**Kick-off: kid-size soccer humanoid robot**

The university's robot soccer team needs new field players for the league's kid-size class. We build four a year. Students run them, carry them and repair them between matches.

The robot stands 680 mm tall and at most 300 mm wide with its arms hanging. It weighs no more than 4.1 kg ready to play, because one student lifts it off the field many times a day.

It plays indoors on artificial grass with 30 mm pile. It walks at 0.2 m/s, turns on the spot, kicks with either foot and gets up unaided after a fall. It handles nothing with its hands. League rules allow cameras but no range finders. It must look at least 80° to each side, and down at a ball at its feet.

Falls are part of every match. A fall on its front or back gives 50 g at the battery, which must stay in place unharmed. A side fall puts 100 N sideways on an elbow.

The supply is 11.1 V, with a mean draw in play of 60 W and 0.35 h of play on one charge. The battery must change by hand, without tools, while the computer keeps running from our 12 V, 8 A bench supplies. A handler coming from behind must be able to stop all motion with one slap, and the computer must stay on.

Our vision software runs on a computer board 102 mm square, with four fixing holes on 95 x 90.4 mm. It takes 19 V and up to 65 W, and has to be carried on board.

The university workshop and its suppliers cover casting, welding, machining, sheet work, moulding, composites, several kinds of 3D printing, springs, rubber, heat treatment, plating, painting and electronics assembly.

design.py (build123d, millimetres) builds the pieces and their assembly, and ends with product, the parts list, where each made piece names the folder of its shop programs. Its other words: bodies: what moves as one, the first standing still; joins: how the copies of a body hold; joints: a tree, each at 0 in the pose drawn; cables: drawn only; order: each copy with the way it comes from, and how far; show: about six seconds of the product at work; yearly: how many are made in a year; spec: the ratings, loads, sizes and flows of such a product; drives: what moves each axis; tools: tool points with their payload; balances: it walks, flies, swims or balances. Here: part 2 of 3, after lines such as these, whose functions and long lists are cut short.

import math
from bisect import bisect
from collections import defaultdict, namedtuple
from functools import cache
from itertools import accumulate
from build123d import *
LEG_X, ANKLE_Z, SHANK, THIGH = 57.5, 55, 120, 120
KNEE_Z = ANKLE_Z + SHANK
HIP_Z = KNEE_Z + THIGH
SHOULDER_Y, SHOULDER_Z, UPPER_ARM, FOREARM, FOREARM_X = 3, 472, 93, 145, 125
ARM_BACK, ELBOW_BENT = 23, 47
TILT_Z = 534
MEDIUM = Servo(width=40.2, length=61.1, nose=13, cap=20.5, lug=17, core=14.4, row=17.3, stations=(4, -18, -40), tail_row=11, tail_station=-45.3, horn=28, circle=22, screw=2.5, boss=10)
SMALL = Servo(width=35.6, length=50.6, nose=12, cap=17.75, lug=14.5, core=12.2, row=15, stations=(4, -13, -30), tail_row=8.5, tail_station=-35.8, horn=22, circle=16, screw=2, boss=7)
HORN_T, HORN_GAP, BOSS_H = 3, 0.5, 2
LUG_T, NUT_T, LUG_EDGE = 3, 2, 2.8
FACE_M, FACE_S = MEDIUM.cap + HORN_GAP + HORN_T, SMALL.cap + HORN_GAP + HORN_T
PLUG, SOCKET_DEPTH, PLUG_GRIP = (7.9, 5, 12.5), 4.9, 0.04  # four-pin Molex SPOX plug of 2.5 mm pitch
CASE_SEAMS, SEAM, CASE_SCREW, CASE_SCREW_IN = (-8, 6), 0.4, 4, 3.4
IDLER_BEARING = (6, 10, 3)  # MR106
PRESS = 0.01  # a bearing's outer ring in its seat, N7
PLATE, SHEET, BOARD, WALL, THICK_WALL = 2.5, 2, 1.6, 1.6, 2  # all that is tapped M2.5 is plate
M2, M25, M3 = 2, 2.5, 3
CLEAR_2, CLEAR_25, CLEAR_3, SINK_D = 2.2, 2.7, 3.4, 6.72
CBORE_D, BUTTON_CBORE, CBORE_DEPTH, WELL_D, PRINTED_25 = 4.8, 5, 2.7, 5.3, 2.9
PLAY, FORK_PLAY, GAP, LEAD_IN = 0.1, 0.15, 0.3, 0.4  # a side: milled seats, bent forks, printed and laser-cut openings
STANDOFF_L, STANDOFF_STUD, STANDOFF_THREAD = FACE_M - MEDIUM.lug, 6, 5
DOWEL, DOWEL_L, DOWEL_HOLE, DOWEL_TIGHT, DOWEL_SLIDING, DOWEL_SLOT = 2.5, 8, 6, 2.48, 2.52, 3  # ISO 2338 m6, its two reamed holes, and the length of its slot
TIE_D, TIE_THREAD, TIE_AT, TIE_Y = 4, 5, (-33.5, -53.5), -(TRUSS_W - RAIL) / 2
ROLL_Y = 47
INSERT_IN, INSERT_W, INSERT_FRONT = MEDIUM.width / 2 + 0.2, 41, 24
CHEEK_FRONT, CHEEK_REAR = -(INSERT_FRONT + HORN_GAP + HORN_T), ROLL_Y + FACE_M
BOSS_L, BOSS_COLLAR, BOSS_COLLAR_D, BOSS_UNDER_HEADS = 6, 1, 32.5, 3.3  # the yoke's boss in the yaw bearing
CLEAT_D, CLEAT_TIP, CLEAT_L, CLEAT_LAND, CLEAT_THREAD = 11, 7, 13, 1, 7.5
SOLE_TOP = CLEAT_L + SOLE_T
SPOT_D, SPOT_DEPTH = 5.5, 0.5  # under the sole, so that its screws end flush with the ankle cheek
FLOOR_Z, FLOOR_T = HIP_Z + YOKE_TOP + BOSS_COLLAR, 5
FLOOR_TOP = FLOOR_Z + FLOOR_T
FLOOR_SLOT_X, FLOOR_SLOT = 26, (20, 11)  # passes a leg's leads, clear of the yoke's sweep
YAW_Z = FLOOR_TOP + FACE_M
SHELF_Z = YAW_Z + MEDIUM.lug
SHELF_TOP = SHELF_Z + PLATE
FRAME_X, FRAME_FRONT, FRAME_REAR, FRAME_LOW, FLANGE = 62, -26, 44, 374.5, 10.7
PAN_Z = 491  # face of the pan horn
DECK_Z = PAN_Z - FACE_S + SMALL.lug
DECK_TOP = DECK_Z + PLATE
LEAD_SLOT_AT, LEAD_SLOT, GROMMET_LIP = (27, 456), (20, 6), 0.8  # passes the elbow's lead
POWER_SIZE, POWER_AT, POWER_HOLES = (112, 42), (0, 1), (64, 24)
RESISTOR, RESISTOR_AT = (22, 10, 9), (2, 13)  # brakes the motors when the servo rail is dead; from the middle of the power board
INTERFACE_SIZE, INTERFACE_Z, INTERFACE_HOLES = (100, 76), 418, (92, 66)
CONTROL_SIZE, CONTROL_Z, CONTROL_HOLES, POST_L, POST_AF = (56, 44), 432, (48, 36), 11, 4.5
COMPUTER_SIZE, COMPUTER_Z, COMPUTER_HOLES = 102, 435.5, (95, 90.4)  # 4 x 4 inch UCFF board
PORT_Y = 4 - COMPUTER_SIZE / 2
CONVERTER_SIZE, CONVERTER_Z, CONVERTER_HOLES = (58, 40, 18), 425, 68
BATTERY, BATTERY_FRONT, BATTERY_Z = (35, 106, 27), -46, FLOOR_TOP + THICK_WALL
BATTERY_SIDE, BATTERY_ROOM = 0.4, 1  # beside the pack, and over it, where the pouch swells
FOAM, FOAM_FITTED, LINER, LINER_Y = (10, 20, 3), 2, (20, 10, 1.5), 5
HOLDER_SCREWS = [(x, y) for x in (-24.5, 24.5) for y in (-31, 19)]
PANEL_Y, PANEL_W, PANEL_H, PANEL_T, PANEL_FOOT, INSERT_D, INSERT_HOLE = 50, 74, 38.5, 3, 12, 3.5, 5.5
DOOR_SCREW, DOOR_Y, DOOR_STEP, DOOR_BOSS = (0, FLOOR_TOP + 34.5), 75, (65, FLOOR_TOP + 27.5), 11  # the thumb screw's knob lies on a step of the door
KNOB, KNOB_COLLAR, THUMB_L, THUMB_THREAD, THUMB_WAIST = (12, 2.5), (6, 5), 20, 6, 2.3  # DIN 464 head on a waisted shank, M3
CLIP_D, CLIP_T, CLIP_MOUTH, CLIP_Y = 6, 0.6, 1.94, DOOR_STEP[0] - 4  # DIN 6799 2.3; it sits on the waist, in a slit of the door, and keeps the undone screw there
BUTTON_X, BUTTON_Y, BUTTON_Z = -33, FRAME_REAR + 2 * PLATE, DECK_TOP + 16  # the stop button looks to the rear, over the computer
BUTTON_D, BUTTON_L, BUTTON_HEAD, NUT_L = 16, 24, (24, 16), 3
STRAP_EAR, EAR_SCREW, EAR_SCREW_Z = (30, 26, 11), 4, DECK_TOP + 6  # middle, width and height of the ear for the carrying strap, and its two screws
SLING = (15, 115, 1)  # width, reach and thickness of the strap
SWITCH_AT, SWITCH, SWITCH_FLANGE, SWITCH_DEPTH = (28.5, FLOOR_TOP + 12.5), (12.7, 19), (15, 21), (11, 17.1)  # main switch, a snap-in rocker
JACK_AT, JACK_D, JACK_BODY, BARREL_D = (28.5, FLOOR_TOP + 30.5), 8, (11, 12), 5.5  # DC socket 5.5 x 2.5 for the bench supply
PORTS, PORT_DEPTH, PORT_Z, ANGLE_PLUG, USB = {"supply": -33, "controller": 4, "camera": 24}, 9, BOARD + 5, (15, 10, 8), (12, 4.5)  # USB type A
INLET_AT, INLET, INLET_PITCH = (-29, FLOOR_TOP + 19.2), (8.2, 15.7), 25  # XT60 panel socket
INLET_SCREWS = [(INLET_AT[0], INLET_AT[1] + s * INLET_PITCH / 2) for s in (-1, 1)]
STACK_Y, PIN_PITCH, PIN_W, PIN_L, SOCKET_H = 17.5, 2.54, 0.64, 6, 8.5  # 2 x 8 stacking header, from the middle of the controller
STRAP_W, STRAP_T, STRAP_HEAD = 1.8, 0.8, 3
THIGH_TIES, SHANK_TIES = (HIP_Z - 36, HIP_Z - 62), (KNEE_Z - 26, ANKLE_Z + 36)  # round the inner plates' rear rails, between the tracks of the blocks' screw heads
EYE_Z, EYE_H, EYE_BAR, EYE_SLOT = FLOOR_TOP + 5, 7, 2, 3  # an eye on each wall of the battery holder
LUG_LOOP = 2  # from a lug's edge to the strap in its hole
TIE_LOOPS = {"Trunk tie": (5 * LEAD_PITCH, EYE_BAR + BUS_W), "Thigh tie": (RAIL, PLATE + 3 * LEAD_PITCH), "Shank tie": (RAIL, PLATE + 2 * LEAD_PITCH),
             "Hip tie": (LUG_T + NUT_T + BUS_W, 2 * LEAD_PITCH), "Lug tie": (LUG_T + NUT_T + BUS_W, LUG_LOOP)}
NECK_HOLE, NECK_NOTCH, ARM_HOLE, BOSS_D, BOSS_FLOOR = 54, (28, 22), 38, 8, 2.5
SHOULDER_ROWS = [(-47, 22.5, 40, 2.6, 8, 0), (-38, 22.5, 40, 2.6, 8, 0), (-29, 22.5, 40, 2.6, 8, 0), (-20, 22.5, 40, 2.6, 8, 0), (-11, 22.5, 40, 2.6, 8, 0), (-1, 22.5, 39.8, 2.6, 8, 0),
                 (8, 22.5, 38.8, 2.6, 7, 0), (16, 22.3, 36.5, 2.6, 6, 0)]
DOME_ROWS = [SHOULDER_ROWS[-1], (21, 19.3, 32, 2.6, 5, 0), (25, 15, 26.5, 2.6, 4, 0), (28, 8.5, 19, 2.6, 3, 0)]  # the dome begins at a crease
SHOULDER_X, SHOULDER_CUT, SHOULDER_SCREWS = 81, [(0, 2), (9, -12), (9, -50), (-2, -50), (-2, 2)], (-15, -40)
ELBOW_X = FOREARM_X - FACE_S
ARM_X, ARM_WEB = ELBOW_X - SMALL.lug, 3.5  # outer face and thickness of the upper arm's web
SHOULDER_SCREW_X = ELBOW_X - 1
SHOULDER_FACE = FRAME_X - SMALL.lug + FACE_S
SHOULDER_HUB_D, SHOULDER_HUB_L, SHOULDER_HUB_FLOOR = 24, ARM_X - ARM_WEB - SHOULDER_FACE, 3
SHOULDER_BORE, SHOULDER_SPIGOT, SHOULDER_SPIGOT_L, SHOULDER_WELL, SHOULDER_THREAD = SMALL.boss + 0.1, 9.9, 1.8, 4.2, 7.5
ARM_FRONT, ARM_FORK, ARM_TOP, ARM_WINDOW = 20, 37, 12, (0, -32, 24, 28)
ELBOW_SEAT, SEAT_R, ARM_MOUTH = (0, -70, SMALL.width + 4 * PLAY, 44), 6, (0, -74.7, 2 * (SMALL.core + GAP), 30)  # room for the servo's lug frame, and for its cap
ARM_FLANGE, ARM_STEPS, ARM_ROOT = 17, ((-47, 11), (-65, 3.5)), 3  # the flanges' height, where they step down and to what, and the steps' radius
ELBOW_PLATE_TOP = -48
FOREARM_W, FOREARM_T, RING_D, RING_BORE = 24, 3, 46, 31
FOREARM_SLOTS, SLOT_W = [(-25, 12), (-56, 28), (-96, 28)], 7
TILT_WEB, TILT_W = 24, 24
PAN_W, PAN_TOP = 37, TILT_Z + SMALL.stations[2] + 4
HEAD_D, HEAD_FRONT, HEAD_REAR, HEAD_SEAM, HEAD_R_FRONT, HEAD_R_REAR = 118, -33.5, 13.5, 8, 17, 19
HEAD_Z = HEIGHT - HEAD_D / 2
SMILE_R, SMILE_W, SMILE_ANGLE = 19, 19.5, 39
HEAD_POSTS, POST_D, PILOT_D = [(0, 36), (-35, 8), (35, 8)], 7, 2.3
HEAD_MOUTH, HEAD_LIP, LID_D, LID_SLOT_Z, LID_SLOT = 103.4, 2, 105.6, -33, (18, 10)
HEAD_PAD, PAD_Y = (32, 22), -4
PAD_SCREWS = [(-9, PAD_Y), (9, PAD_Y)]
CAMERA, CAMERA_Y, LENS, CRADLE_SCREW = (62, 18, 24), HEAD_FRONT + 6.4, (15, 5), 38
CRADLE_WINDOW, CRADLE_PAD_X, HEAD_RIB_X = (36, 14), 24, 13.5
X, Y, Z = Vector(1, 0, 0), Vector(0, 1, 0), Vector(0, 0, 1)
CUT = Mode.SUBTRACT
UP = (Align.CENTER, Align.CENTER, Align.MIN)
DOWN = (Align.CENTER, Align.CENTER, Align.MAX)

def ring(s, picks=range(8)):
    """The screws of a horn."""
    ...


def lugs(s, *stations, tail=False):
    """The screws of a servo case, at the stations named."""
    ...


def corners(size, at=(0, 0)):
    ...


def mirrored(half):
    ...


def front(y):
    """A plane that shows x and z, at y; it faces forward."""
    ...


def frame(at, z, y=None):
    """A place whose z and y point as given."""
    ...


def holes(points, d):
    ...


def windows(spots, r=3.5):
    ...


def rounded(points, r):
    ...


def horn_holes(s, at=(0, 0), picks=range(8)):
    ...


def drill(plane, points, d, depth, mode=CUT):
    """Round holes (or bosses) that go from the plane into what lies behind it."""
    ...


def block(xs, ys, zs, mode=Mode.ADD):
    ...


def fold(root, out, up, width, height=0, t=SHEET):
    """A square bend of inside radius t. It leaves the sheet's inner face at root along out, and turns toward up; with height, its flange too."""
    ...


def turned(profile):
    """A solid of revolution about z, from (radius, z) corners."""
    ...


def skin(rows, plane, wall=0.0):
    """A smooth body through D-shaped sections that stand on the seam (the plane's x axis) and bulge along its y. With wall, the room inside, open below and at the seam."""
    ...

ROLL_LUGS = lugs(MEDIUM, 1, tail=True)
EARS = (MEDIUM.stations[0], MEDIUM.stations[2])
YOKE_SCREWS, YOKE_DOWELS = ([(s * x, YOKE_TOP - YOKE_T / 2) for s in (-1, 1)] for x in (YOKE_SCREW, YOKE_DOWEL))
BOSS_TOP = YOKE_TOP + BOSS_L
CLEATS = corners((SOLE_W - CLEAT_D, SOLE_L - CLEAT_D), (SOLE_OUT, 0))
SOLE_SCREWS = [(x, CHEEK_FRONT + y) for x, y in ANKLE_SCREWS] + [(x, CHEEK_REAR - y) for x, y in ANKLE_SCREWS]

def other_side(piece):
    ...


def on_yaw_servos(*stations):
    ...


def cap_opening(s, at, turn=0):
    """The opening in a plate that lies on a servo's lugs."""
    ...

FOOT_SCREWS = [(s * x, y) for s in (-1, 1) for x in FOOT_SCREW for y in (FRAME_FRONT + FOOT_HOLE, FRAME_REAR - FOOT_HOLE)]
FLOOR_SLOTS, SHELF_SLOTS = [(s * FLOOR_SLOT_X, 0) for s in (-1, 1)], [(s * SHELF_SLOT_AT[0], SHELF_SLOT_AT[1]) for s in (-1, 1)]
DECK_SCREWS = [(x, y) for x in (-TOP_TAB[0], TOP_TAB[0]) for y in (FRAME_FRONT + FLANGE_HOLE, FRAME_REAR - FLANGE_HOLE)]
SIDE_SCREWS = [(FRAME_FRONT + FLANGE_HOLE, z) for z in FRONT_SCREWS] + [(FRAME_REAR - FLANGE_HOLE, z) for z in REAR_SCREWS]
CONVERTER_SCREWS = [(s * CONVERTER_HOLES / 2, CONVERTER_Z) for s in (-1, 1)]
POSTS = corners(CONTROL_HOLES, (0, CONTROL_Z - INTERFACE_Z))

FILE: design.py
@cache
def make_left_shoulder_shell():
    """The origin is on the shoulder axis, in the robot's middle; the arm hangs along -z."""
    seam = Plane((SHOULDER_X, 0, 0), x_dir=-Y, z_dir=Z)
    screws = [(SHOULDER_SCREW_X, z) for z in SHOULDER_SCREWS]
    with BuildPart() as room:
        add([skin(rows, seam, WALL) for rows in (SHOULDER_ROWS, DOME_ROWS)])
        drill(front(-30), screws, BOSS_D, 30 - ARM_FRONT)
    with BuildPart() as part:
        add([skin(rows, seam) for rows in (SHOULDER_ROWS, DOME_ROWS)])
        add(room.part, mode=CUT)
        with BuildSketch(Plane((SHOULDER_X, 0, 0), x_dir=X, z_dir=-Y)):
            add(rounded(SHOULDER_CUT, 0))
        extrude(amount=30, both=True, mode=CUT)
        drill(front(-30), screws, PRINTED_25, 30)
        drill(front(-30), screws, WELL_D, 30 - ARM_FRONT - WALL)
    return part.part


@cache
def make_right_shoulder_shell():
    return other_side(make_left_shoulder_shell())


def head_body(wall=0.0):
    """The disc, about y through the origin; with wall, the room inside."""
    r = HEAD_D / 2 - wall
    with BuildPart() as part:
        with BuildSketch() as half:
            Polygon((0, HEAD_FRONT + wall), (r, HEAD_FRONT + wall), (r, HEAD_REAR - wall), (0, HEAD_REAR - wall), align=None)
            fillet([v for v in half.vertices() if v.X > 1 and v.Y < 0], HEAD_R_FRONT - wall)
            fillet([v for v in half.vertices() if v.X > r - 0.1 and v.Y > HEAD_REAR - wall - 0.1], HEAD_R_REAR - wall)
        revolve(axis=Axis.Y)
    return part.part


CRADLE_SCREWS = [(s * CRADLE_SCREW, -SMILE_R) for s in (-1, 1)]
CRADLE_Y, CRADLE_FLOOR = CAMERA_Y + 8, CAMERA_Y + CAMERA[1] + FOAM_FITTED
HEAD_BOTTOM = TILT_Z + TILT_WEB + SHEET - HEAD_Z


@cache
def make_head_front():
    """The face, with the camera slot, the posts for cradle and lid, and the collar for the tilt bracket, which two ribs tie to the face."""
    with BuildPart() as room:
        add(head_body(WALL))
        drill(front(HEAD_FRONT), HEAD_POSTS, POST_D, HEAD_D)
        drill(front(HEAD_FRONT), CRADLE_SCREWS, POST_D, CRADLE_Y - HEAD_FRONT)
        for s in (-1, 1):
            block((s * (CAMERA[0] / 2 - 5), s * (CAMERA[0] / 2 - 2)), (HEAD_FRONT, CAMERA_Y), (-SMILE_R - 10, 10 - SMILE_R), CUT)
            block((s * (HEAD_RIB_X - 1.5), s * (HEAD_RIB_X + 1.5)), (HEAD_FRONT, PAD_Y + HEAD_PAD[1] / 4), (-HEAD_D, -SMILE_R - 20), CUT)
    with BuildPart() as part:
        add(head_body())
        add(room.part, mode=CUT)
        block((-HEAD_D, HEAD_D), (HEAD_SEAM, HEAD_D), (-HEAD_D, HEAD_D), CUT)
        drill(front(HEAD_SEAM - HEAD_LIP), [(0, 0)], HEAD_MOUTH, HEAD_LIP)
        drill(front(HEAD_SEAM - HEAD_LIP), HEAD_POSTS, POST_D, HEAD_LIP, Mode.ADD)
        with BuildSketch(front(HEAD_FRONT + WALL + 1)):
            SlotArc(Edge.make_circle(SMILE_R, start_angle=270 - SMILE_ANGLE, end_angle=270 + SMILE_ANGLE), SMILE_W)
        extrude(amount=WALL + 2, mode=CUT)
        with BuildSketch(Plane.XY.offset(HEAD_BOTTOM)):
            with Locations((0, PAD_Y)):
                Ellipse(HEAD_PAD[0] / 2, HEAD_PAD[1] / 2)
        extrude(amount=8)
        drill(Plane.XY.offset(HEAD_BOTTOM + INSERT_HOLE), PAD_SCREWS, INSERT_D, INSERT_HOLE)
        drill(front(HEAD_SEAM - 9), HEAD_POSTS, PILOT_D, 9)
        drill(front(CRADLE_Y - 8.5), CRADLE_SCREWS, PILOT_D, 8.5)
    return part.part


@cache
def make_head_rear():
    """The lid; a lip centres it in the face."""
    mouth = HEAD_MOUTH / 2 - GAP
    with BuildPart() as room:
        add(head_body(WALL))
        drill(front(HEAD_SEAM), HEAD_POSTS, 9, HEAD_D)
    with BuildPart() as part:
        add(head_body())
        add(room.part, mode=CUT)
        drill(front(HEAD_SEAM), [(0, 0)], LID_D, HEAD_D, Mode.INTERSECT)
        with BuildSketch():
            Polygon((mouth - WALL, HEAD_SEAM - HEAD_LIP + GAP), (mouth, HEAD_SEAM - HEAD_LIP + GAP), (mouth, HEAD_SEAM), (mouth + 0.5, HEAD_SEAM), (mouth - WALL, HEAD_SEAM + 2.4), align=None)
        revolve(axis=Axis.Y)
        drill(front(HEAD_SEAM + BOSS_FLOOR), HEAD_POSTS, 6, HEAD_D)
        drill(front(HEAD_SEAM), HEAD_POSTS, 3.2, BOSS_FLOOR)
        with BuildSketch(front(HEAD_REAR + 1)):
            with Locations((0, LID_SLOT_Z)):
                SlotOverall(*LID_SLOT)  # passes the camera's USB plug
        extrude(amount=WALL + 2, mode=CUT)
    return part.part


@cache
def make_camera_cradle():
    """Its two foam pads press the camera against the ribs behind the slot."""
    (w, _, h), z, rim = CAMERA, -SMILE_R, GAP + THICK_WALL
    with BuildPart() as part:
        block((-w / 2 - rim, w / 2 + rim), (CRADLE_Y, CRADLE_FLOOR + THICK_WALL), (z - h / 2 - rim, z + h / 2 + rim))
        with BuildSketch(front(CRADLE_Y + BOSS_FLOOR)):
            with Locations((0, z)):
                SlotCenterToCenter(2 * CRADLE_SCREW, 10)
            holes(CRADLE_SCREWS, 3.2)
        extrude(amount=BOSS_FLOOR)
        block((-w / 2 - GAP, w / 2 + GAP), (CAMERA_Y, CRADLE_FLOOR), (z - h / 2 - GAP, z + h / 2 + GAP), CUT)
        with BuildSketch(front(CRADLE_FLOOR + THICK_WALL)):
            with Locations((0, z)):
                RectangleRounded(*CRADLE_WINDOW, 4)
        extrude(amount=THICK_WALL, mode=CUT)
    return part.part


# ---------------------------------------------------------------- arms and neck

STRAIGHT, DIAGONAL = (0, 2, 4, 6), (1, 3, 5, 7)
ARM_TIP, ELBOW_SCREWS = -UPPER_ARM - SMALL.stations[1] - 4, [(x, -UPPER_ARM - y) for x, y in lugs(SMALL, 1, tail=True)]


@cache
def make_shoulder_hub():
    """Four screws hold it on the horn, and four hold the upper arm on it; a spigot centres the arm."""
    r, bore, spigot, end, tip = SHOULDER_HUB_D / 2, SHOULDER_BORE / 2, SHOULDER_SPIGOT / 2, SHOULDER_HUB_L, SHOULDER_HUB_L + SHOULDER_SPIGOT_L
    with BuildPart() as part:
        add(turned([(bore + LEAD_IN, 0), (r, 0), (r, end), (spigot, end), (spigot, tip - LEAD_IN), (spigot - LEAD_IN, tip), (bore, tip), (bore, LEAD_IN)]))
        drill(Plane.XY.offset(end), ring(SMALL, STRAIGHT), CLEAR_2, end)
        drill(Plane.XY.offset(end), ring(SMALL, STRAIGHT), SHOULDER_WELL, end - SHOULDER_HUB_FLOOR)
        drill(Plane.XY.offset(end), ring(SMALL, DIAGONAL), M25, SHOULDER_THREAD)
    return part.part


@cache
def make_left_upper_arm():
    """A milled channel from the shoulder hub to the back lugs of the elbow servo. Its flanges run on beside the servo, past all four screws, to take a side fall,
    and pass under its plug; the front one carries the shell. The origin is as for the shoulder shell."""
    with BuildPart() as part:
        with BuildSketch(Plane.YZ.offset(ARM_X - ARM_WEB)):
            Polygon(*mirrored([(ARM_FRONT, ARM_TIP), (ARM_FRONT, ARM_TOP)]), align=None)
            windows([ARM_WINDOW, ARM_MOUTH])
            holes([(0, 0)], SHOULDER_SPIGOT + GAP)
            holes(ring(SMALL, DIAGONAL) + ELBOW_SCREWS, CLEAR_25)
        extrude(amount=ARM_WEB + ARM_FLANGE)
        block((ARM_X, FOREARM_X), (PLATE - ARM_FRONT, ARM_FRONT - PLATE), (ARM_TIP, ARM_TOP), CUT)
        with BuildSketch(Plane.YZ.offset(ARM_X)):
            with Locations(ELBOW_SEAT[:2]):
                RectangleRounded(*ELBOW_SEAT[2:], SEAT_R)
        extrude(amount=ARM_FLANGE, mode=CUT)
        with BuildSketch(front(ARM_FRONT)):
            for z, height in ARM_STEPS:
                with Locations((ARM_X + height, z)):
                    RectangleRounded(2 * ARM_FLANGE, UPPER_ARM, ARM_ROOT, align=(Align.MIN, Align.MAX))
        extrude(amount=2 * ARM_FRONT, mode=CUT)
        drill(front(-ARM_FRONT), [(SHOULDER_SCREW_X, z) for z in SHOULDER_SCREWS], M25, PLATE)
    return part.part


@cache
def make_right_upper_arm():
    return other_side(make_left_upper_arm())


@cache
def make_elbow_plate():
    """Lies on the outer lugs of the elbow servo and shields them, up to the shell's edge. The origin is on the shoulder axis."""
    with BuildPart() as part:
        with BuildSketch() as face:
            Polygon(*mirrored([(ARM_FORK / 2, ARM_TIP), (ARM_FORK / 2, ELBOW_PLATE_TOP)]), align=None)
            cap_opening(SMALL, (0, -UPPER_ARM), 180)
            fillet([v for v in face.vertices() if v.Y < ARM_TIP + 0.1 or v.Y > ELBOW_PLATE_TOP - 0.1], 2)
            holes(ELBOW_SCREWS, CLEAR_25)
        extrude(amount=SHEET)
    return part.part


@cache
def make_forearm():
    with BuildPart() as part:
        with BuildSketch() as face:
            with Locations((0, -FOREARM / 2)):
                SlotCenterToCenter(FOREARM, FOREARM_W, rotation=90)
            with Locations((0, -FOREARM)):
                Circle(RING_D / 2)
            fillet([v for v in face.vertices() if -FOREARM + 5 < v.Y < -FOREARM / 2], 6)
            holes([(0, -FOREARM)], RING_BORE)
            for y, length in FOREARM_SLOTS:
                with Locations((0, y)):
                    SlotOverall(length, SLOT_W, rotation=90, mode=CUT)
            horn_holes(SMALL)
        extrude(amount=FOREARM_T)
    return part.part


PAN_LUGS = lugs(SMALL, 2, tail=True)


@cache
def make_pan_bracket():
    """A fork on the pan horn that holds the tilt servo by its tail. The origin is the middle of the horn's face."""
    inner, axis = SMALL.lug + FORK_PLAY, TILT_Z - PAN_Z
    with BuildPart() as part:
        with BuildSketch():
            Rectangle(2 * (inner - SHEET), PAN_W)
            horn_holes(SMALL, picks=DIAGONAL)
        extrude(amount=SHEET)
        for s in (-1, 1):
            fold((s * (inner - SHEET), 0, SHEET), s * X, Z, PAN_W)
        with BuildSketch(Plane.YZ.offset(inner), Plane.YZ.offset(-inner - SHEET)) as leg:
            with Locations((0, 2 * SHEET)):
                Rectangle(PAN_W, PAN_TOP - PAN_Z - 2 * SHEET, align=(Align.CENTER, Align.MIN))
            cap_opening(SMALL, (0, axis))
            fillet(leg.vertices().group_by(Axis.Y)[-1], 1.5)
            holes([(x, axis + y) for x, y in PAN_LUGS], CLEAR_25)
        extrude(amount=SHEET)
    return part.part


TILT_PICKS = range(5)


@cache
def make_tilt_bracket():
    """A fork over horn and idler of the tilt servo; its legs are slotted, to slide on with the head. The origin is on the tilt axis."""
    inner = FACE_S + FORK_PLAY
    with BuildPart() as part:
        with BuildSketch(Plane.XY.offset(TILT_WEB)):
            Rectangle(2 * (inner - SHEET), TILT_W)
            holes(PAD_SCREWS, CLEAR_25)
        extrude(amount=SHEET)
        for s in (-1, 1):
            fold((s * (inner - SHEET), 0, TILT_WEB), s * X, -Z, TILT_W)
        with BuildSketch(Plane.YZ.offset(inner), Plane.YZ.offset(-inner - SHEET)) as leg:
            Rectangle(TILT_W, TILT_WEB - SHEET, align=(Align.CENTER, Align.MIN))
            Circle(TILT_W / 2)
            with Locations((0, -TILT_W / 2)):
                SlotCenterToCenter(TILT_W, SMALL.boss + 0.4, rotation=90, mode=CUT)
            fillet([v for v in leg.vertices() if v.Y < -TILT_W / 3 and abs(v.X) > 1], 1.5)
            holes(ring(SMALL, TILT_PICKS), CLEAR_2)
        extrude(amount=SHEET)
    return part.part


# ---------------------------------------------------------------- bought units

def socket_at(s, side):
    return Vector(side * s.core, (s.stations[1] + s.stations[2]) / 2, LUG_T + 1 + PLUG[2] / 2 - s.lug)


@cache
def servo_case(s):
    """Three-part case with four screws, two lug frames, captive nuts and a bus socket on each side."""
    half, tail, end = s.width / 2, s.nose - s.length, s.tail_station + LUG_EDGE
    with BuildPart() as part:
        with BuildSketch():
            with Locations((0, (s.nose + end) / 2)):
                RectangleRounded(2 * s.core, s.nose - end, 3.5)
        extrude(amount=s.cap, both=True)
        chamfer(part.edges().group_by(Axis.Z)[0] + part.edges().group_by(Axis.Z)[-1], 0.8)
        with BuildSketch(*[Plane.XY.offset(z) for z in CASE_SEAMS]):
            with Locations((0, (s.nose + end) / 2)):
                Rectangle(s.width, s.length)
                RectangleRounded(2 * (s.core - SEAM), s.nose - end - 2 * SEAM, 3.5 - SEAM, mode=CUT)
        extrude(amount=SEAM, mode=CUT)
        heads = corners((2 * (s.core - CASE_SCREW_IN), s.nose - end - 2 * CASE_SCREW_IN), (0, (s.nose + end) / 2))
        with BuildSketch(Plane.XY.offset(-s.cap)):
            with Locations(*heads):
                Circle(CASE_SCREW / 2)
                Circle(CASE_SCREW / 2 - SEAM, mode=CUT)
                RegularPolygon(0.9, 6)
        extrude(amount=1, mode=CUT)
        with BuildSketch(Plane.XY.offset(s.lug - LUG_T), Plane.XY.offset(-s.lug)):
            Polygon(*mirrored([(half - 5, tail), (half, tail + 5), (half, s.stations[0] + 3.5), (s.core - 1, s.nose)]), align=None)
        extrude(amount=LUG_T)
        with BuildSketch(Plane.XY.offset(s.lug - LUG_T - NUT_T), Plane.XY.offset(LUG_T - s.lug)):
            with Locations(*lugs(s, 0, 1, 2, tail=True)):
                RegularPolygon(2.7, 6, rotation=30)
        extrude(amount=NUT_T)
        drill(Plane.XY.offset(s.lug), lugs(s, 0, 1, 2, tail=True), M25, 2 * s.lug)
        for z in (s.lug, LUG_T - s.lug):
            drill(Plane.XY.offset(z), lugs(s, 0, 1, 2, tail=True), CLEAR_25, LUG_T)
        drill(Plane.XY.offset(s.cap), [(0, 0)], s.boss, 10)
        drill(Plane.XY.offset(7 - s.cap), [(0, 0)], M3, 7)
        with Locations(*[socket_at(s, side) for side in (-1, 1)]):
            Box(2 * SOCKET_DEPTH, *PLUG[1:], mode=CUT)
    return part.part


@cache
def servo_horn(s):
    """Output shaft and horn, with its centre screw."""
    face = s.cap + HORN_GAP + HORN_T
    with BuildPart() as part:
        add(turned([(0, s.cap - 9.9), (s.boss / 2 - PLAY, s.cap - 9.9), (s.boss / 2 - PLAY, face - HORN_T), (s.horn / 2, face - HORN_T), (s.horn / 2, face), (s.boss / 2, face),
                    (s.boss / 2, face + BOSS_H - 0.4), (s.boss / 2 - 0.4, face + BOSS_H), (0, face + BOSS_H)]))
        drill(Plane.XY.offset(face), ring(s), s.screw, HORN_T)
        with BuildSketch(Plane.XY.offset(face + BOSS_H)):
            RegularPolygon(1.4, 6)
        extrude(amount=-1.5, mode=CUT)
    return part.part


@cache
def idler_disc(s):
    with BuildPart() as part:
        with BuildSketch():
            Circle(s.horn / 2)
            holes([(0, 0)], IDLER_BEARING[1] - PRESS)
            holes(ring(s), s.screw)
        extrude(amount=HORN_T)
    return part.part


@cache
def idler_pin():
    r = IDLER_BEARING[0] / 2
    return turned([(1.55, -HORN_GAP), (r + 0.7, -HORN_GAP), (r + 0.7, 0), (r, 0), (r, HORN_T - 0.1), (1.55, HORN_T - 0.1)])


@cache
def bearing_ring(size, outer):
    bore, outside, width = size
    middle = (bore + outside) / 4
    a, b = (middle + 0.1, outside / 2) if outer else (bore / 2, middle - 0.1)
    return turned([(a, 0), (b, 0), (b, width), (a, width)])


@cache
def screw(kind, d, length):
    """kind: cap (ISO 4762), button (ISO 7380), flanged (ISO 7380-2), sunk (ISO 10642) or tapping."""
    r, key = d / 2, {2: 1.5, 2.5: 1.5 + 0.5 * (kind == "cap"), 2.9: 2, 3: 2}[d]
    head = {"cap": [(r, 0), (0.7 * d + 0.5, 0), (0.7 * d + 0.5, 0.9 * d), (0.6 * d + 0.5, d)], "button": [(r, 0), (0.94 * d, 0), (0.94 * d, 0.1 * d), (0.75 * d, 0.38 * d), (0.42 * d, 0.56 * d)],
            "flanged": [(r, 0), (1.15 * d, 0), (1.15 * d, 0.2 * d), (0.85 * d, 0.2 * d), (0.42 * d, 0.56 * d)], "sunk": [(r, -0.62 * d), (1.12 * d, 0)],
            "tapping": [(r, 0), (0.95 * d, 0), (0.95 * d, 0.45 * d), (0.62 * d, 0.83 * d)]}[kind]
    tip = [(0.1 * d, -length), (r, 0.8 * d - length)] if kind == "tapping" else [(r, -length)]
    with BuildPart() as part:
        add(turned([(0, -length), *tip, *head, (0, head[-1][1])]))
        with BuildSketch(Plane.XY.offset(head[-1][1])):
            RegularPolygon(key / 2, 6, major_radius=False)
        extrude(amount=-0.4 * d, mode=CUT)
    return part.part


@cache
def thread_insert(d, length):
    return turned([(d / 2, -length), (d / 2 + 0.5, -length), (d / 2 + 0.5, 0), (d / 2, 0)])


@cache
def thumb_screw():
    r, waist, thread, (knob, rim), (collar, neck) = M3 / 2, THUMB_WAIST / 2, THUMB_THREAD - THUMB_L, KNOB, KNOB_COLLAR
    return turned([(0, -THUMB_L), (r, -THUMB_L), (r, thread), (waist, thread), (waist, 0), (collar / 2, 0), (collar / 2, neck), (knob / 2, neck), (knob / 2, neck + rim), (0, neck + rim)])


@cache
def screw_clip():
    """Its mouth opens toward -y."""
    with BuildPart() as part:
        with BuildSketch():
            Circle(CLIP_D / 2)
            holes([(0, 0)], THUMB_WAIST)
            Rectangle(CLIP_MOUTH, CLIP_D, align=(Align.CENTER, Align.MAX), mode=CUT)
        extrude(amount=CLIP_T)
    return part.part


@cache
def cable_tie(loop):
    """Drawn tight round a bundle of that size, which runs along z; the head lies at +x."""
    with BuildPart() as part:
        with BuildSketch():
            RectangleRounded(loop[0] + 2 * STRAP_T, loop[1] + 2 * STRAP_T, STRAP_T)
            Rectangle(*loop, mode=CUT)
        extrude(amount=STRAP_W / 2, both=True)
        with Locations(((loop[0] + STRAP_HEAD) / 2, 0)):
            Box(STRAP_HEAD, STRAP_HEAD, STRAP_HEAD)
    return part.part


@cache
def board_post():
    with BuildPart() as part:
        with BuildSketch():
            RegularPolygon(POST_AF / 2, 6, major_radius=False)
            holes([(0, 0)], M25)
        extrude(amount=POST_L)
    return part.part


@cache
def standoff():
    """The hexagon stands on z = 0, and its stud points down."""
    with BuildPart() as part:
        with BuildSketch():
            RegularPolygon(POST_AF / 2, 6, major_radius=False, rotation=30)
        extrude(amount=STANDOFF_L)
        drill(Plane.XY, [(0, 0)], M25, STANDOFF_STUD, Mode.ADD)
        drill(Plane.XY.offset(STANDOFF_L), [(0, 0)], M25, STANDOFF_THREAD)
    return part.part


@cache
def dowel():
    with BuildPart() as part:
        Cylinder(DOWEL / 2, DOWEL_L, align=UP)
        chamfer(part.edges().filter_by(GeomType.CIRCLE), DOWEL / 10)
    return part.part


@cache
def stacking(male):
    """The socket stands on z = 0, and the header hangs into it from the height of a post."""
    with BuildPart() as part:
        block((-4 * PIN_PITCH, 4 * PIN_PITCH), (-PIN_PITCH, PIN_PITCH), (SOCKET_H, POST_L * male))
        with Locations((0, 0, SOCKET_H)), GridLocations(PIN_PITCH, PIN_PITCH, 8, 2):
            if male:
                Box(PIN_W, PIN_W, PIN_L, align=DOWN)
            else:
                Box(PIN_W + GAP, PIN_W + GAP, PIN_L + GAP, align=DOWN, mode=CUT)
    return part.part


@cache
def grommet(size, t):
    """For a slot of that size, along y, in a plate t thick whose middle is z = 0."""
    slot = lambda more: SlotOverall(size[0] + 2 * more, size[1] + 2 * more, rotation=90)
    with BuildPart() as part:
        with BuildSketch():
            slot(0)
        extrude(amount=t / 2, both=True)
        with BuildSketch(Plane.XY.offset(t / 2), Plane.XY.offset(-t / 2 - GROMMET_LIP)):
            slot(GROMMET_LIP)
        extrude(amount=GROMMET_LIP)
        with BuildSketch():
            SlotOverall(size[0] - 2, size[1] - 2, rotation=90)
        extrude(amount=t, both=True, mode=CUT)
    return part.part


@cache
def bus_plug():
    with BuildPart() as part:
        Box(PLUG[1] + PLUG_GRIP, PLUG[2] + PLUG_GRIP, PLUG[0], align=UP)
    return part.part


@cache
def computer():
    """Board with memory below, and cooler, fan and ports above."""
    with BuildPart() as part:
        with BuildSketch():
            RectangleRounded(COMPUTER_SIZE, COMPUTER_SIZE, 3)
            holes(corners(COMPUTER_HOLES), CLEAR_25 + 0.3)
        extrude(amount=BOARD)
        block((-34, 34), (-20, 30), (-5, 0))
        block((-36, 36), (-26, 36), (BOARD, 18))
        drill(Plane.XY.offset(18), [(0, 4)], 44, 6)
        drill(Plane.XY.offset(17), [(0, 4)], 18, 5, Mode.ADD)
        for x, w, h in ((PORTS["supply"], 9, 9), (-16, 16, 11), (PORTS["controller"], 15, 10), (PORTS["camera"], 15, 10)):  # 19 V jack, Ethernet, USB
            block((x - w / 2, x + w / 2), (PORT_Y, -30), (BOARD, BOARD + h))
        drill(front(PORT_Y), [(PORTS["supply"], PORT_Z)], BARREL_D, PORT_DEPTH)
        for x in (PORTS["controller"], PORTS["camera"]):
            block((x - USB[0] / 2, x + USB[0] / 2), (PORT_Y, PORT_Y + PORT_DEPTH), (PORT_Z - USB[1] / 2, PORT_Z + USB[1] / 2), CUT)
    return part.part


@cache
def brake_resistor():
    with BuildPart() as part:
        Box(*RESISTOR, align=UP)
    return part.part


@cache
def converter():
    w, h, d = CONVERTER_SIZE
    with BuildPart() as part:
        with BuildSketch():
            SlotCenterToCenter(CONVERTER_HOLES, 9)
            holes([(s * CONVERTER_HOLES / 2, 0) for s in (-1, 1)], CLEAR_25 + 0.3)
        extrude(amount=BOSS_FLOOR)
        Box(w, h, d, align=UP)
        for x in range(-24, 25, 6):
            block((x - 1.5, x + 1.5), (-h / 2, h / 2), (d - 4, d), CUT)
    return part.part


@cache
def battery():
    with BuildPart() as part:
        Box(*BATTERY, align=UP)
        fillet(part.edges().filter_by(Axis.Y), 3)
    return part.part


@cache
def battery_socket():
    """The panel's face is z = 0."""
    with BuildPart() as part:
        with BuildSketch():
            SlotCenterToCenter(INLET_PITCH, INLET[0] + 1, rotation=90)
            holes([(0, s * INLET_PITCH / 2) for s in (-1, 1)], CLEAR_25)
        extrude(amount=THICK_WALL)
        Box(*INLET, 14, align=DOWN)
        with Locations((0, 0, -6)):
            Box(INLET[0] - 2, INLET[1] - 2, 10, align=UP, mode=CUT)
    return part.part


@cache
def battery_plug():
    with BuildPart() as part:
        with Locations((0, 0, -6)):
            Box(INLET[0] - 2 + PLUG_GRIP, INLET[1] - 2 + PLUG_GRIP, 6 + THICK_WALL, align=UP)
        with Locations((0, 0, THICK_WALL)):
            Box(*INLET, 8, align=UP)
    return part.part


@cache
def stop_button():
    """The panel's face is z = 0."""
    r, (head, height) = BUTTON_D / 2, BUTTON_HEAD
    return turned([(0, -BUTTON_L), (r - 2, -BUTTON_L), (r - 2, -16), (r, -16), (r, 0), (r + 1.5, 0), (r + 1.5, 1.5), (r - 2, 1.5), (r - 2, height - 7), (head / 2, height - 7), (head / 2, height - 2.5), (r, height - 0.6), (0, height)])


@cache
def carrying_strap():
    """A loop of webbing, drawn pulled to the rear; its two ends are sewn together and lie on the deck's ear. The origin is midway between their eyelets, in the ear's rear face."""
    w, reach, t = SLING
    with BuildPart() as part:
        block((-w / 2, w / 2), (0, reach), (4, 8))
        block((-w / 2, w / 2), (2 * t, reach - t), (4 + t, 8 - t), CUT)
        block((-w / 2, w / 2), (0, 2 * t), (-3.2, 4))
        drill(front(0), [(-EAR_SCREW, 0), (EAR_SCREW, 0)], CLEAR_25, 2 * t)
    return part.part


@cache
def rocker_switch():
    """The panel's face is z = 0."""
    with BuildPart() as part:
        Box(*SWITCH[::-1], SWITCH_DEPTH[0], align=DOWN)
        Box(7.8, 4.8, SWITCH_DEPTH[1], align=DOWN)
        Box(*SWITCH_FLANGE[::-1], THICK_WALL, align=UP)
        with BuildSketch(Plane.XZ):
            Polygon((-8.3, THICK_WALL), (8.3, THICK_WALL), (8.3, 5.1), (-8.3, 3.1), align=None)
        extrude(amount=5, both=True)
    return part.part


@cache
def panel_nut(d, across, height):
    with BuildPart() as part:
        with BuildSketch():
            RegularPolygon(across / 2, 6, major_radius=False, rotation=30)
            holes([(0, 0)], d)
        extrude(amount=height)
    return part.part


@cache
def bench_socket():
    """Its collar bears on the back of the panel, z = 0, and its nut goes on from outside."""
    r, mouth, (body, length), tip = JACK_D / 2, BARREL_D / 2 + PLAY, JACK_BODY, PANEL_T + 3.5
    return turned([(0, -length), (body / 2, -length), (body / 2, 0), (r, 0), (r, tip), (mouth, tip), (mouth, tip - 9.5), (0, tip - 9.5)])

@cache
def angle_plug(usb):
    """The socket's mouth is y = 0, and the plug's tongue points along +y."""
    w, h, d = ANGLE_PLUG
    with BuildPart() as part:
        block((-w / 2, w / 2), (-h, 0), (-d / 2, d / 2))
        fillet(part.edges().filter_by(Axis.Y), 2)
        with BuildSketch(front(PORT_DEPTH - GAP)):
            if usb:
                Rectangle(USB[0] + PLUG_GRIP, USB[1] + PLUG_GRIP)
            else:
                Circle((BARREL_D + PLUG_GRIP) / 2)
        extrude(amount=PORT_DEPTH - GAP)
    return part.part


@cache
def foam_pad(size):
    with BuildPart() as part:
        Box(*size, align=UP)
    return part.part


@cache
def camera():
    """The origin is the middle of the front face; the lens looks along -y."""
    w, d, h = CAMERA
    with BuildPart() as part:
        block((-w / 2, w / 2), (0, d), (-h / 2, h / 2))
        fillet(part.edges().filter_by(Axis.Y), 4)
        drill(front(-LENS[1]), [(0, 0)], LENS[0], LENS[1], Mode.ADD)
        drill(front(-LENS[1]), [(0, 0)], LENS[0] - 5, 1.5)
    return part.part


# ---------------------------------------------------------------- where each copy goes, in the order of assembly
# Screws get medium thread lock, except where they touch ABS. The idlers' pressed bearings also get retaining compound

PLACES, BODIES = defaultdict(list), {"trunk": []}
JOINS, JOINTS, DRIVES, CABLES, TOOLS, ORDER = [], [], [], [], [], []
SOCKETS, LEG_WIRING, LEG_TIES = defaultdict(list), [], []


def point(at, *p):
    return (at * Pos(*p)).position


def way(at, v=Z):
    return point(at, *v) - at.position


def listed(v):
    return [round(c, 4) for c in v]


def copy(piece, body, at):
    PLACES[piece].append(at)
    name = f"{piece}-{len(PLACES[piece])}"
    BODIES.setdefault(body, []).append(name)
    return name


def put(steps, names, source, travel=40):
    steps.append({"put": names, "from": listed(source), "travel": travel} if steps else {"put": names})
    return names


def fit(steps, piece, body, at, source, travel=40):
    return put(steps, [copy(piece, body, at)], source, travel)[0]


def several(steps, piece, body, at, points, lift=0, travel=20):
    """Screws, pins or standoffs at points of the place's xy plane, lift above it; they come along its z."""
    return put(steps, [copy(piece, body, at * Pos(x, y, lift)) for x, y in points], way(at), travel)


def join_group(steps, name, group, source, travel=80):
    steps.append({"group": name, "steps": group})
    steps.append({"put": ["@" + name], "from": listed(source), "travel": travel})


def idler(steps, s, fixed, moving, at):
    """An idler on the face at, whose z points out."""
    at, out = at * Pos(0, 0, HORN_GAP), way(at)
    fit(steps, "Idler pin", fixed, at, out, 10)
    _, outer = put(steps, [copy("Idler bearing inner", fixed, at), copy("Idler bearing outer", moving, at)], out, 10)
    JOINS.append([outer, fit(steps, "Leg idler" if s is MEDIUM else "Neck idler", moving, at, out, 10), "press"])
    several(steps, "Idler screw", fixed, at, [(0, 0)], HORN_T)


def servo(steps, s, joint, fixed, moving, at, source, axis, limits, centre=None, idle=False, plugs=(), turn=0):
    """A servo, its plugs, and the joint that it drives. plugs: the ways that its used sockets face; turn: the horn's angle in the stance."""
    size, rated, peak, speed = ("Leg", 1.1, 5.5, 348) if s is MEDIUM else ("Small", 0.46, 2.3, 300)  # at 11.1 V: a fifth of the stall torque, stall torque, speed without load
    group = []
    pair = put(group, [copy(size + " servo", fixed, at), copy(size + " horn", moving, at * Rot(0, 0, turn))], source)
    for side in (round(way(at, X).dot(facing)) for facing in plugs):
        mouth = at * frame(socket_at(s, side) - X * (side * SOCKET_DEPTH), X * side)
        name = copy("Bus plug", fixed, mouth)
        JOINS.append([pair[0], name, "press"])  # held by its friction ramp
        if s is MEDIUM:
            LEG_WIRING.append((name, way(mouth)))
        else:
            put(group, [name], way(mouth), 12)
        SOCKETS[joint].append((fixed, point(mouth, 0, 0, PLUG[0]), way(mouth)))
    if idle:
        idler(group, s, fixed, moving, at * frame((0, 0, -s.cap), -Z))
    if steps:
        join_group(steps, joint + " servo", group, source, 70)
    else:
        steps += group
    return pair, dict(name=joint, type="hinge", at=listed(centre or at.position), axis=listed(axis), range=list(limits)), dict(joint=joint, by=pair, rated=rated, peak=peak, speed=speed, brake=False)


def drive(on, moves, made):
    _, joint, rating = made
    JOINTS.append({**joint, "on": on, "moves": moves})
    DRIVES.append(rating)


def tie(piece, body, anchor, at):
    LEG_TIES.append(copy(piece, body, at))
    JOINS.append([LEG_TIES[-1], anchor, "tie"])


def rail_ties(piece, body, plate, s, heights):
    """Ties round the rear rail of a leg's inner plate; the leads lie on its outside."""
    for z in heights:
        tie(piece, body, plate, frame((s * (LEG_X - FACE_M - TIE_LOOPS[piece][1] / 2), -TIE_Y, z), Z, -X))


def lug_tie(piece, body, case, corner, out, inward):
    """A tie through a servo's spare lug. corner: where the lug's face meets its edge; out: the way that the edge faces; inward: the way to the leads, behind the nut."""
    w, h = TIE_LOOPS[piece]
    tie(piece, body, case, frame(corner + inward * (w / 2) + out * (h / 2 - LUG_LOOP), inward.cross(out), out))


def servo_block(name, body, at, s, pitch, roll):
    """Two servos at right angles, between their inserts. pitch and roll: the link on the horn, the joint's axis and its range."""
    steps, out = [], X * s
    down, back = way(at, -Z), at * Pos(0, ROLL_Y, 0)
    rolled = servo(steps, MEDIUM, name + " roll", body, roll[0], frame(back.position, Y, -down), Y, *roll[1:], centre=at.position, plugs=[-out])
    fit(steps, "Rear insert", body, at, -Y)
    several(steps, "Screw M2.5x12", body, at * front(INSERT_IN + CBORE_DEPTH).location, ROLL_LUGS)
    pitched = servo(steps, MEDIUM, name + " pitch", body, pitch[0], frame(at.position, out, -down), -Y, *pitch[1:], idle=True, plugs=[-Y])
    fit(steps, "Front insert", body, at, -Y)
    for side in (-1, 1):
        ears = [(side * MEDIUM.row, z) for z in EARS] + [(-side * MEDIUM.row, z) for z in MEDIUM.stations[:2]]
        several(steps, "Screw M2.5x10", body, at * frame((side * INSERT_W / 2, 0, 0), X * side), ears)
    idler(steps, MEDIUM, body, roll[0], at * front(-INSERT_FRONT).location)
    return steps, pitched, rolled


def leg(side, s):
    x, out = s * LEG_X, X * s
    hip, knee, ankle = Vector(x, 0, HIP_Z), Vector(x, 0, KNEE_Z), Vector(x, 0, ANKLE_Z)
    yoke, hip_block, thigh, shank, ankle_block, foot = (f"{side} {link}" for link in ("hip yoke", "hip block", "thigh", "shank", "ankle block", "foot"))
    flank = lambda at, k: frame(at + X * (k * (FACE_M + PLATE)), X * k)
    plate = lambda at, k: frame(at + X * (k * (FACE_M + PLATE / 2) - PLATE / 2), X)

    # The ranges are each joint's own, and the controller keeps far links apart: past 15 degrees inward the other leg sways too,
    # past 95 degrees of the knee hip and ankle bend too, and a squat ends at 130, where their servos meet; a thigh raised past 55 degrees spreads less, 30 at 90
    steps, hip_pitch, hip_roll = servo_block(f"{side} hip", hip_block, Pos(hip), s, (thigh, -X, (-30, 110)), (yoke, -Y * s, (-20, 45)))
    rail_ties("Thigh tie", thigh, fit(steps, "Thigh plate", thigh, plate(hip, -s), -out), s, THIGH_TIES)
    several(steps, "Screw M2.5x5", thigh, flank(hip, -s), ring(MEDIUM))
    group, tail = [], [(y, -z) for y, z in lugs(MEDIUM, tail=True)]
    knee_drive = servo(group, MEDIUM, f"{side} knee", thigh, shank, frame(knee, out, -Z), out, X, (0, 135), idle=True, plugs=[Y])
    fit(group, "Knee cover", thigh, Pos(knee), -Y)
    for k in (-1, 1):
        several(group, "Standoff", thigh, frame(knee, X * k), tail, MEDIUM.lug)
    join_group(steps, f"{side} knee", group, out)
    fit(steps, "Thigh plate", thigh, plate(hip, s), out)
    several(steps, "Screw M2.5x5", thigh, flank(hip, s), ring(MEDIUM))
    for k in (-1, 1):
        several(steps, "Screw M2.5x6", thigh, flank(knee, k), tail)
        several(steps, "Screw M2.5x16", thigh, flank(knee, k), [(-k * MEDIUM.row, -z) for z in MEDIUM.stations[1:]])

    rail_ties("Shank tie", shank, fit(steps, "Shank plate", shank, plate(knee, -s), -out), s, SHANK_TIES)
    several(steps, "Screw M2.5x5", shank, flank(knee, -s), ring(MEDIUM))
    several(steps, "Cross-tie", shank, frame(knee, out), [(s * TIE_Y, z) for z in TIE_AT], -FACE_M, 60)
    several(steps, "Screw M2x6", shank, flank(knee, -s), [(-s * TIE_Y, z) for z in TIE_AT])
    group, ankle_pitch, ankle_roll = servo_block(f"{side} ankle", ankle_block, Pos(ankle) * Rot(0, 180, 0), s, (shank, -X, (-50, 70)), (foot, -Y * s, (-35, 35)))  # the cross-ties end the pitch at -50
    join_group(steps, f"{side} ankle block", group, out)
    fit(steps, "Shank plate", shank, plate(knee, s), out)
    several(steps, "Screw M2.5x5", shank, flank(knee, s), ring(MEDIUM))
    for k in (-1, 1):
        several(steps, "Screw M2.5x5", shank, flank(ankle, k), ring(MEDIUM))
    several(steps, "Screw M2x6", shank, flank(knee, s), [(s * TIE_Y, z) for z in TIE_AT])

    for y, k in ((CHEEK_FRONT, -1), (CHEEK_REAR, 1)):
        fit(steps, "Ankle cheek", foot, Pos(ankle + Y * y) * Rot(0, 0, 90 + 90 * k), Y * k)
        several(steps, "Screw M2.5x5", foot, frame(ankle + Y * y, Y * k), ring(MEDIUM), PLATE)
    group, cleats = [], [(s * u, v) for u, v in CLEATS]
    sole = fit(group, f"{side.title()} sole", foot, Pos(x, 0, CLEAT_L), -Z)
    put(group, [copy("Cleat", foot, Pos(x + u, v, 0)) for u, v in cleats], -Z, 20)
    several(group, "Screw M3x10", foot, Pos(x, 0, SOLE_TOP), cleats)
    join_group(steps, f"{side} sole", group, -Z, 40)
    several(steps, "Screw M2.5x6", foot, frame((x, 0, CLEAT_L + SPOT_DEPTH), -Z), SOLE_SCREWS)

    lug_row = Y * (ROLL_Y + MEDIUM.lug) - out * (MEDIUM.width / 2)
    tie("Trunk tie", "trunk", "Battery holder-1", frame((s * (FLOOR_SLOT_X - EYE_BAR / 2), 0, EYE_Z), Z, -X))
    lug_tie("Hip tie", hip_block, hip_roll[0][0], hip + lug_row + Z * MEDIUM.stations[1], -out, -Y)
    lug_tie("Lug tie", hip_block, hip_roll[0][0], hip + lug_row + Z * MEDIUM.stations[0], -out, -Y)
    lug_tie("Lug tie", hip_block, hip_pitch[0][0], hip + Vector(s * MEDIUM.lug, -MEDIUM.width / 2, MEDIUM.stations[2]), -Y, -out)
    lug_tie("Lug tie", ankle_block, ankle_roll[0][0], ankle + lug_row - Z * MEDIUM.stations[1], -out, -Y)
    lug_tie("Lug tie", ankle_block, ankle_pitch[0][0], ankle + Vector(s * MEDIUM.lug, -MEDIUM.width / 2, -MEDIUM.stations[2]), -Y, -out)

    at = Pos(x, 0, FLOOR_Z)
    outer, inner = put(ORDER, [copy("Yaw bearing outer", "trunk", at), copy("Yaw bearing inner", yoke, at)], -Z, 15)
    JOINS.append([outer, "Trunk floor-1", "press"])
    group, at = [], frame((x, 0, YAW_Z), -Z, -Y)
    yaw = servo(group, MEDIUM, f"{side} hip yaw", "trunk", yoke, at, Z, Z * s, (-45, 45), centre=hip, plugs=[out])
    several(group, "Standoff", "trunk", at, lugs(MEDIUM, 1, 2), MEDIUM.lug)
    join_group(ORDER, f"{side} yaw servo", group, Z, 70)
    several(ORDER, "Screw M2.5x6", "trunk", at, lugs(MEDIUM, 1, 2), FACE_M + FLOOR_T - CBORE_DEPTH)
    group, ends = [], [frame(hip + Y * y, Y * k) for y, k in ((CHEEK_FRONT, -1), (CHEEK_REAR, 1))]
    bar = fit(group, "Yoke bar", yoke, Pos(hip), -Z)
    for at in ends:
        JOINS.extend([pin, bar, "press"] for pin in several(group, "Dowel", yoke, at, YOKE_DOWELS, PLATE - DOWEL_L))
    join_group(ORDER, f"{side} yoke", group, -Z, 20)
    JOINS.append([inner, bar, "glue"])  # the boss slides in with retaining compound, so that no force passes the balls
    several(ORDER, "Screw M2.5x6", yoke, frame(hip + Z * (BOSS_TOP - BOSS_UNDER_HEADS), -Z), ring(MEDIUM))
    join_group(ORDER, f"{side} leg", steps, -Z, 60)
    for at in ends:
        fit(ORDER, "Hip cheek", yoke, at, way(at))
        several(ORDER, "Screw M2.5x5", yoke, at, ring(MEDIUM), PLATE)
        several(ORDER, "Screw M2.5x8", yoke, at, YOKE_SCREWS, PLATE)

    chain = ["trunk", yoke, hip_block, thigh, shank, ankle_block, foot]
    for on, moves, made in zip(chain, chain[1:], (yaw, hip_roll, hip_pitch, knee_drive, ankle_pitch, ankle_roll)):
        drive(on, moves, made)


def battery_bay():
    for x, y in FLOOR_SLOTS:
        fit(ORDER, "Floor grommet", "trunk", Pos(x, y, FLOOR_Z + FLOOR_T / 2), Z, 10)
    holder = fit(ORDER, "Battery holder", "trunk", Pos(), Z)
    several(ORDER, "Screw M2.5x5", "trunk", Pos(0, 0, FLOOR_TOP + THICK_WALL), HOLDER_SCREWS)
    on_panel = lambda x, z: frame((x, PANEL_Y, z), Y)
    panel, inlet = on_panel(0, 0), [(-x, z) for x, z in INLET_SCREWS]
    for name in several(ORDER, "Thread insert", "trunk", panel, inlet) + several(ORDER, "Door insert", "trunk", panel, [DOOR_SCREW]):
        JOINS.append([name, holder, "press"])  # knurled, and set in hot
    fit(ORDER, "Battery socket", "trunk", on_panel(*INLET_AT), Y)
    several(ORDER, "Screw M2.5x5", "trunk", panel, inlet, THICK_WALL)
    JOINS.append([fit(ORDER, "Main switch", "trunk", on_panel(*SWITCH_AT) * Rot(0, 0, 90), Y), holder, "snap"])
    fit(ORDER, "Bench socket", "trunk", on_panel(*JACK_AT) * Pos(0, 0, -PANEL_T), -Y, 12)
    fit(ORDER, "Socket nut", "trunk", on_panel(*JACK_AT), Y, 12)
    pads = several(ORDER, "Foam pad", "trunk", frame((0, BATTERY_FRONT - FOAM_FITTED, BATTERY_Z + BATTERY[2] / 2), Y), [(-FOAM[0], 0), (FOAM[0], 0)], travel=120)
    liner = fit(ORDER, "Foam liner", "trunk", frame((0, LINER_Y, BATTERY_Z + BATTERY[2] + BATTERY_ROOM), -Z), Y, 120)
    JOINS.extend([name, holder, "glue"] for name in pads + [liner])


def trunk():
    """The boards go in, and their leads on, while the frame's sides and top are still open."""
    fit(ORDER, "Shelf", "trunk", Pos(), Z)
    shelf = Pos(0, 0, SHELF_TOP)
    several(ORDER, "Screw M2.5x8", "trunk", shelf, on_yaw_servos(0, 1, 2))
    for x, y in SHELF_SLOTS:
        fit(ORDER, "Shelf grommet", "trunk", Pos(x, y, SHELF_Z + PLATE / 2) * Rot(0, 0, 90), Z, 10)
    several(ORDER, "Standoff", "trunk", shelf, corners(POWER_HOLES, POWER_AT))
    fit(ORDER, "Rear bulkhead", "trunk", Pos(), Y)
    several(ORDER, "Screw M2.5x5", "trunk", shelf, FOOT_SCREWS[1::2], PLATE)
    inside = front(FRAME_REAR - PLATE).location
    fit(ORDER, "Converter", "trunk", inside * Pos(0, CONVERTER_Z), -Y)
    several(ORDER, "Screw M2.5x5", "trunk", inside, CONVERTER_SCREWS, BOSS_FLOOR)
    fit(ORDER, "Front bulkhead", "trunk", Pos(), -Y)
    several(ORDER, "Screw M2.5x5", "trunk", shelf, FOOT_SCREWS[::2], PLATE)
    group, board = [], shelf * Pos(*POWER_AT, STANDOFF_L)
    JOINS.append([fit(group, "Power board", "trunk", board, Z), fit(group, "Brake resistor", "trunk", board * Pos(*RESISTOR_AT, BOARD), Z, 10), "solder"])
    ORDER.extend([{"group": "power board", "steps": group}, {"put": ["@power board"], "path": [[0, 0, 3], [140, 0, 0]]}])  # in from the side, then down on its standoffs
    several(ORDER, "Screw M2.5x5", "trunk", shelf, corners(POWER_HOLES, POWER_AT), STANDOFF_L + BOARD)

    group, board = [], front(FRAME_FRONT - STANDOFF_L).location * Pos(0, INTERFACE_Z)
    stack = board * Pos(0, CONTROL_Z - INTERFACE_Z + STACK_Y, BOARD)
    JOINS.append([fit(group, "Interface board", "trunk", board, -Y), fit(group, "Stacking socket", "trunk", stack, -Y), "solder"])
    several(group, "Board post", "trunk", board, POSTS, BOARD)
    several(group, "Screw M2.5x5", "trunk", board * Rot(0, 180, 0), POSTS)
    several(ORDER, "Standoff", "trunk", board, corners(INTERFACE_HOLES), -STANDOFF_L)
    join_group(ORDER, "interface", group, -Y)
    several(ORDER, "Screw M2.5x5", "trunk", board, corners(INTERFACE_HOLES), BOARD)
    group = []
    JOINS.append([fit(group, "Controller board", "trunk", board * Pos(0, CONTROL_Z - INTERFACE_Z, BOARD + POST_L), -Y), fit(group, "Stacking header", "trunk", stack, Y), "solder"])
    join_group(ORDER, "controller", group, -Y)
    several(ORDER, "Screw M2.5x5", "trunk", board, POSTS, 2 * BOARD + POST_L)

    for side, s in (("left", 1), ("right", -1)):
        group, at = [], frame((s * (FRAME_X - SMALL.lug), SHOULDER_Y, SHOULDER_Z), X * s)
        drive("trunk", f"{side} upper arm", servo(group, SMALL, f"{side} shoulder pitch", "trunk", f"{side} upper arm", at, X * s, -X, (ARM_BACK - 150, ARM_BACK + 150), plugs=[-Y, Y], turn=s * ARM_BACK))
        fit(group, "Trunk side", "trunk", frame((s * (FRAME_X + SHEET / 2) - SHEET / 2, 0, 0), X), X * s)
        several(group, "Screw M2.5x8", "trunk", at, lugs(SMALL, 0, 2), SMALL.lug + SHEET)
        fit(group, "Side grommet", "trunk", frame((s * (FRAME_X + SHEET / 2), *LEAD_SLOT_AT), X), X * s, 10)
        join_group(ORDER, f"{side} side", group, X * s)
        several(ORDER, "Screw M2.5x5", "trunk", frame((s * (FRAME_X + SHEET), 0, 0), X * s), [(s * y, z) for y, z in SIDE_SCREWS])
    group, at = [], frame((0, 0, PAN_Z - FACE_S), Z, -Y)
    drive("trunk", "neck", servo(group, SMALL, "neck pan", "trunk", "neck", at, Z, Z, (-90, 90), plugs=[-X, X]))
    fit(group, "Top deck", "trunk", Pos(0, 0, DECK_Z), Z)
    several(group, "Screw M2.5x8", "trunk", at, lugs(SMALL, 0, 2), SMALL.lug + PLATE)
    join_group(ORDER, "deck", group, Z)
    several(ORDER, "Screw M2.5x5", "trunk", Pos(0, 0, DECK_TOP), DECK_SCREWS)
    button = frame((BUTTON_X, BUTTON_Y, BUTTON_Z), Y) * Rot(0, 0, 30)
    fit(ORDER, "Stop button", "trunk", button, Y)
    fit(ORDER, "Button nut", "trunk", button * Pos(0, 0, -PLATE - NUT_L), -Y, BUTTON_L)

    board = frame((0, FRAME_REAR + STANDOFF_L, COMPUTER_Z), Y)
    several(ORDER, "Standoff", "trunk", board, corners(COMPUTER_HOLES), -STANDOFF_L)
    fit(ORDER, "Computer", "trunk", board, Y)
    several(ORDER, "Screw M2.5x5", "trunk", board, corners(COMPUTER_HOLES), BOARD)
    for name, x in PORTS.items():
        angled = fit(ORDER, "Supply plug" if name == "supply" else "USB plug", "trunk", board * Pos(x, PORT_Y, PORT_Z), -Z, PORT_DEPTH)
        JOINS.append([angled, "Computer-1", "press"])  # held by its spring contacts
    for name, out in LEG_WIRING:  # each is reached on the finished leg
        put(ORDER, [name], out, 12)
    fit(ORDER, "Carrying strap", "trunk", Pos(STRAP_EAR[0], BUTTON_Y, EAR_SCREW_Z), Y)
    several(ORDER, "Screw M2.5x5", "trunk", frame((STRAP_EAR[0], BUTTON_Y, EAR_SCREW_Z), Y), [(-EAR_SCREW, 0), (EAR_SCREW, 0)], 2 * SLING[2])
    ORDER.append({"put": LEG_TIES, "in_place": "tied"})


def arm_frame():
    return Pos(0, SHOULDER_Y, SHOULDER_Z) * Rot(ARM_BACK, 0, 0)


def arm(side, s):
    upper, fore, out, hung = f"{side} upper arm", f"{side} forearm", X * s, arm_frame()
    hub = hung * frame(out * SHOULDER_FACE, out)
    fit(ORDER, "Shoulder hub", upper, hub, out)
    several(ORDER, "Screw M2x6", upper, hub, ring(SMALL, STRAIGHT), SHOULDER_HUB_FLOOR, 30)
    group, at = [], hung * frame((s * ELBOW_X, 0, -UPPER_ARM), out, -Z)
    drive(upper, fore, servo(group, SMALL, f"{side} elbow", upper, fore, at, out, -X, (-ELBOW_BENT, 140 - ELBOW_BENT), plugs=[way(hung, Y)], turn=-s * ELBOW_BENT))
    fit(group, f"{side.title()} upper arm", upper, hung, -out)
    several(group, "Screw M2.5x10", upper, at * frame((0, 0, -SMALL.lug - ARM_WEB), -Z), lugs(SMALL, 1, tail=True))
    fit(group, "Elbow plate", upper, hung * frame(out * (ELBOW_X + SMALL.lug), out), out)
    several(group, "Screw M2.5x8", upper, at, lugs(SMALL, 1, tail=True), SMALL.lug + SHEET)
    bent = hung * Pos(0, 0, -UPPER_ARM) * Rot(-ELBOW_BENT, 0, 0) * frame(out * FOREARM_X, out)
    forearm = fit(group, "Forearm", fore, bent, out)
    several(group, "Screw M2x6", fore, bent, ring(SMALL), FOREARM_T)
    join_group(ORDER, f"{side} arm", group, out)
    several(ORDER, "Screw M2.5x10", upper, hub, ring(SMALL, DIAGONAL), SHOULDER_HUB_L + ARM_WEB)
    fit(ORDER, f"{side.title()} shoulder shell", upper, hung, out, 50)
    several(ORDER, "Screw M2.5x5", upper, hung * front(-ARM_FRONT - WALL).location, [(s * SHOULDER_SCREW_X, z) for z in SHOULDER_SCREWS])
    TOOLS.append({"on": forearm, "at": listed(point(bent, 0, -FOREARM - RING_D / 2 + 2, FOREARM_T / 2)), "payload_kg": 0})


def head():
    horn, at, centre = Pos(0, 0, PAN_Z), frame((0, 0, TILT_Z), X), Pos(0, 0, HEAD_Z)
    fit(ORDER, "Pan bracket", "neck", horn, Z)
    several(ORDER, "Screw M2x5", "neck", horn, ring(SMALL, DIAGONAL), SHEET)
    drive("neck", "head", servo(ORDER, SMALL, "neck tilt", "neck", "head", at, Z, X, (-20, 70), idle=True, plugs=[Y]))
    for s in (-1, 1):
        several(ORDER, "Screw M2.5x8", "neck", frame((0, 0, TILT_Z), X * s), PAN_LUGS, SMALL.lug + FORK_PLAY + SHEET)
    group, under = [], centre * frame(Z * HEAD_BOTTOM, -Z)
    pad = [(-x, y) for x, y in PAD_SCREWS]
    fit(group, "Head front", "head", centre, Y)
    for name in several(group, "Thread insert", "head", under, pad):
        JOINS.append([name, "Head front-1", "press"])  # knurled, and set in hot
    fit(group, "Camera", "head", centre * Pos(0, CAMERA_Y, -SMILE_R), Y, 60)
    cradle = []
    fit(cradle, "Camera cradle", "head", centre, Y)
    for name in several(cradle, "Foam pad", "head", centre * frame((0, CRADLE_FLOOR, -SMILE_R), -Y), [(-CRADLE_PAD_X, 0), (CRADLE_PAD_X, 0)]):
        JOINS.append([name, "Camera cradle-1", "glue"])
    join_group(group, "cradle", cradle, Y, 60)
    several(group, "Tapping screw", "head", centre * frame(Y * (CRADLE_Y + BOSS_FLOOR), Y), CRADLE_SCREWS, travel=50)
    fit(group, "Tilt bracket", "head", Pos(0, 0, TILT_Z), -Z)
    several(group, "Screw M2.5x5", "head", under, pad, SHEET)
    fit(group, "Head rear", "head", centre, Y)
    several(group, "Tapping screw", "head", centre * frame(Y * (HEAD_SEAM + BOSS_FLOOR), Y), HEAD_POSTS)
    join_group(ORDER, "head", group, Z)
    for s in (-1, 1):
        several(ORDER, "Screw M2x5", "head", frame((0, 0, TILT_Z), X * s), ring(SMALL, TILT_PICKS), FACE_S + FORK_PLAY + SHEET)
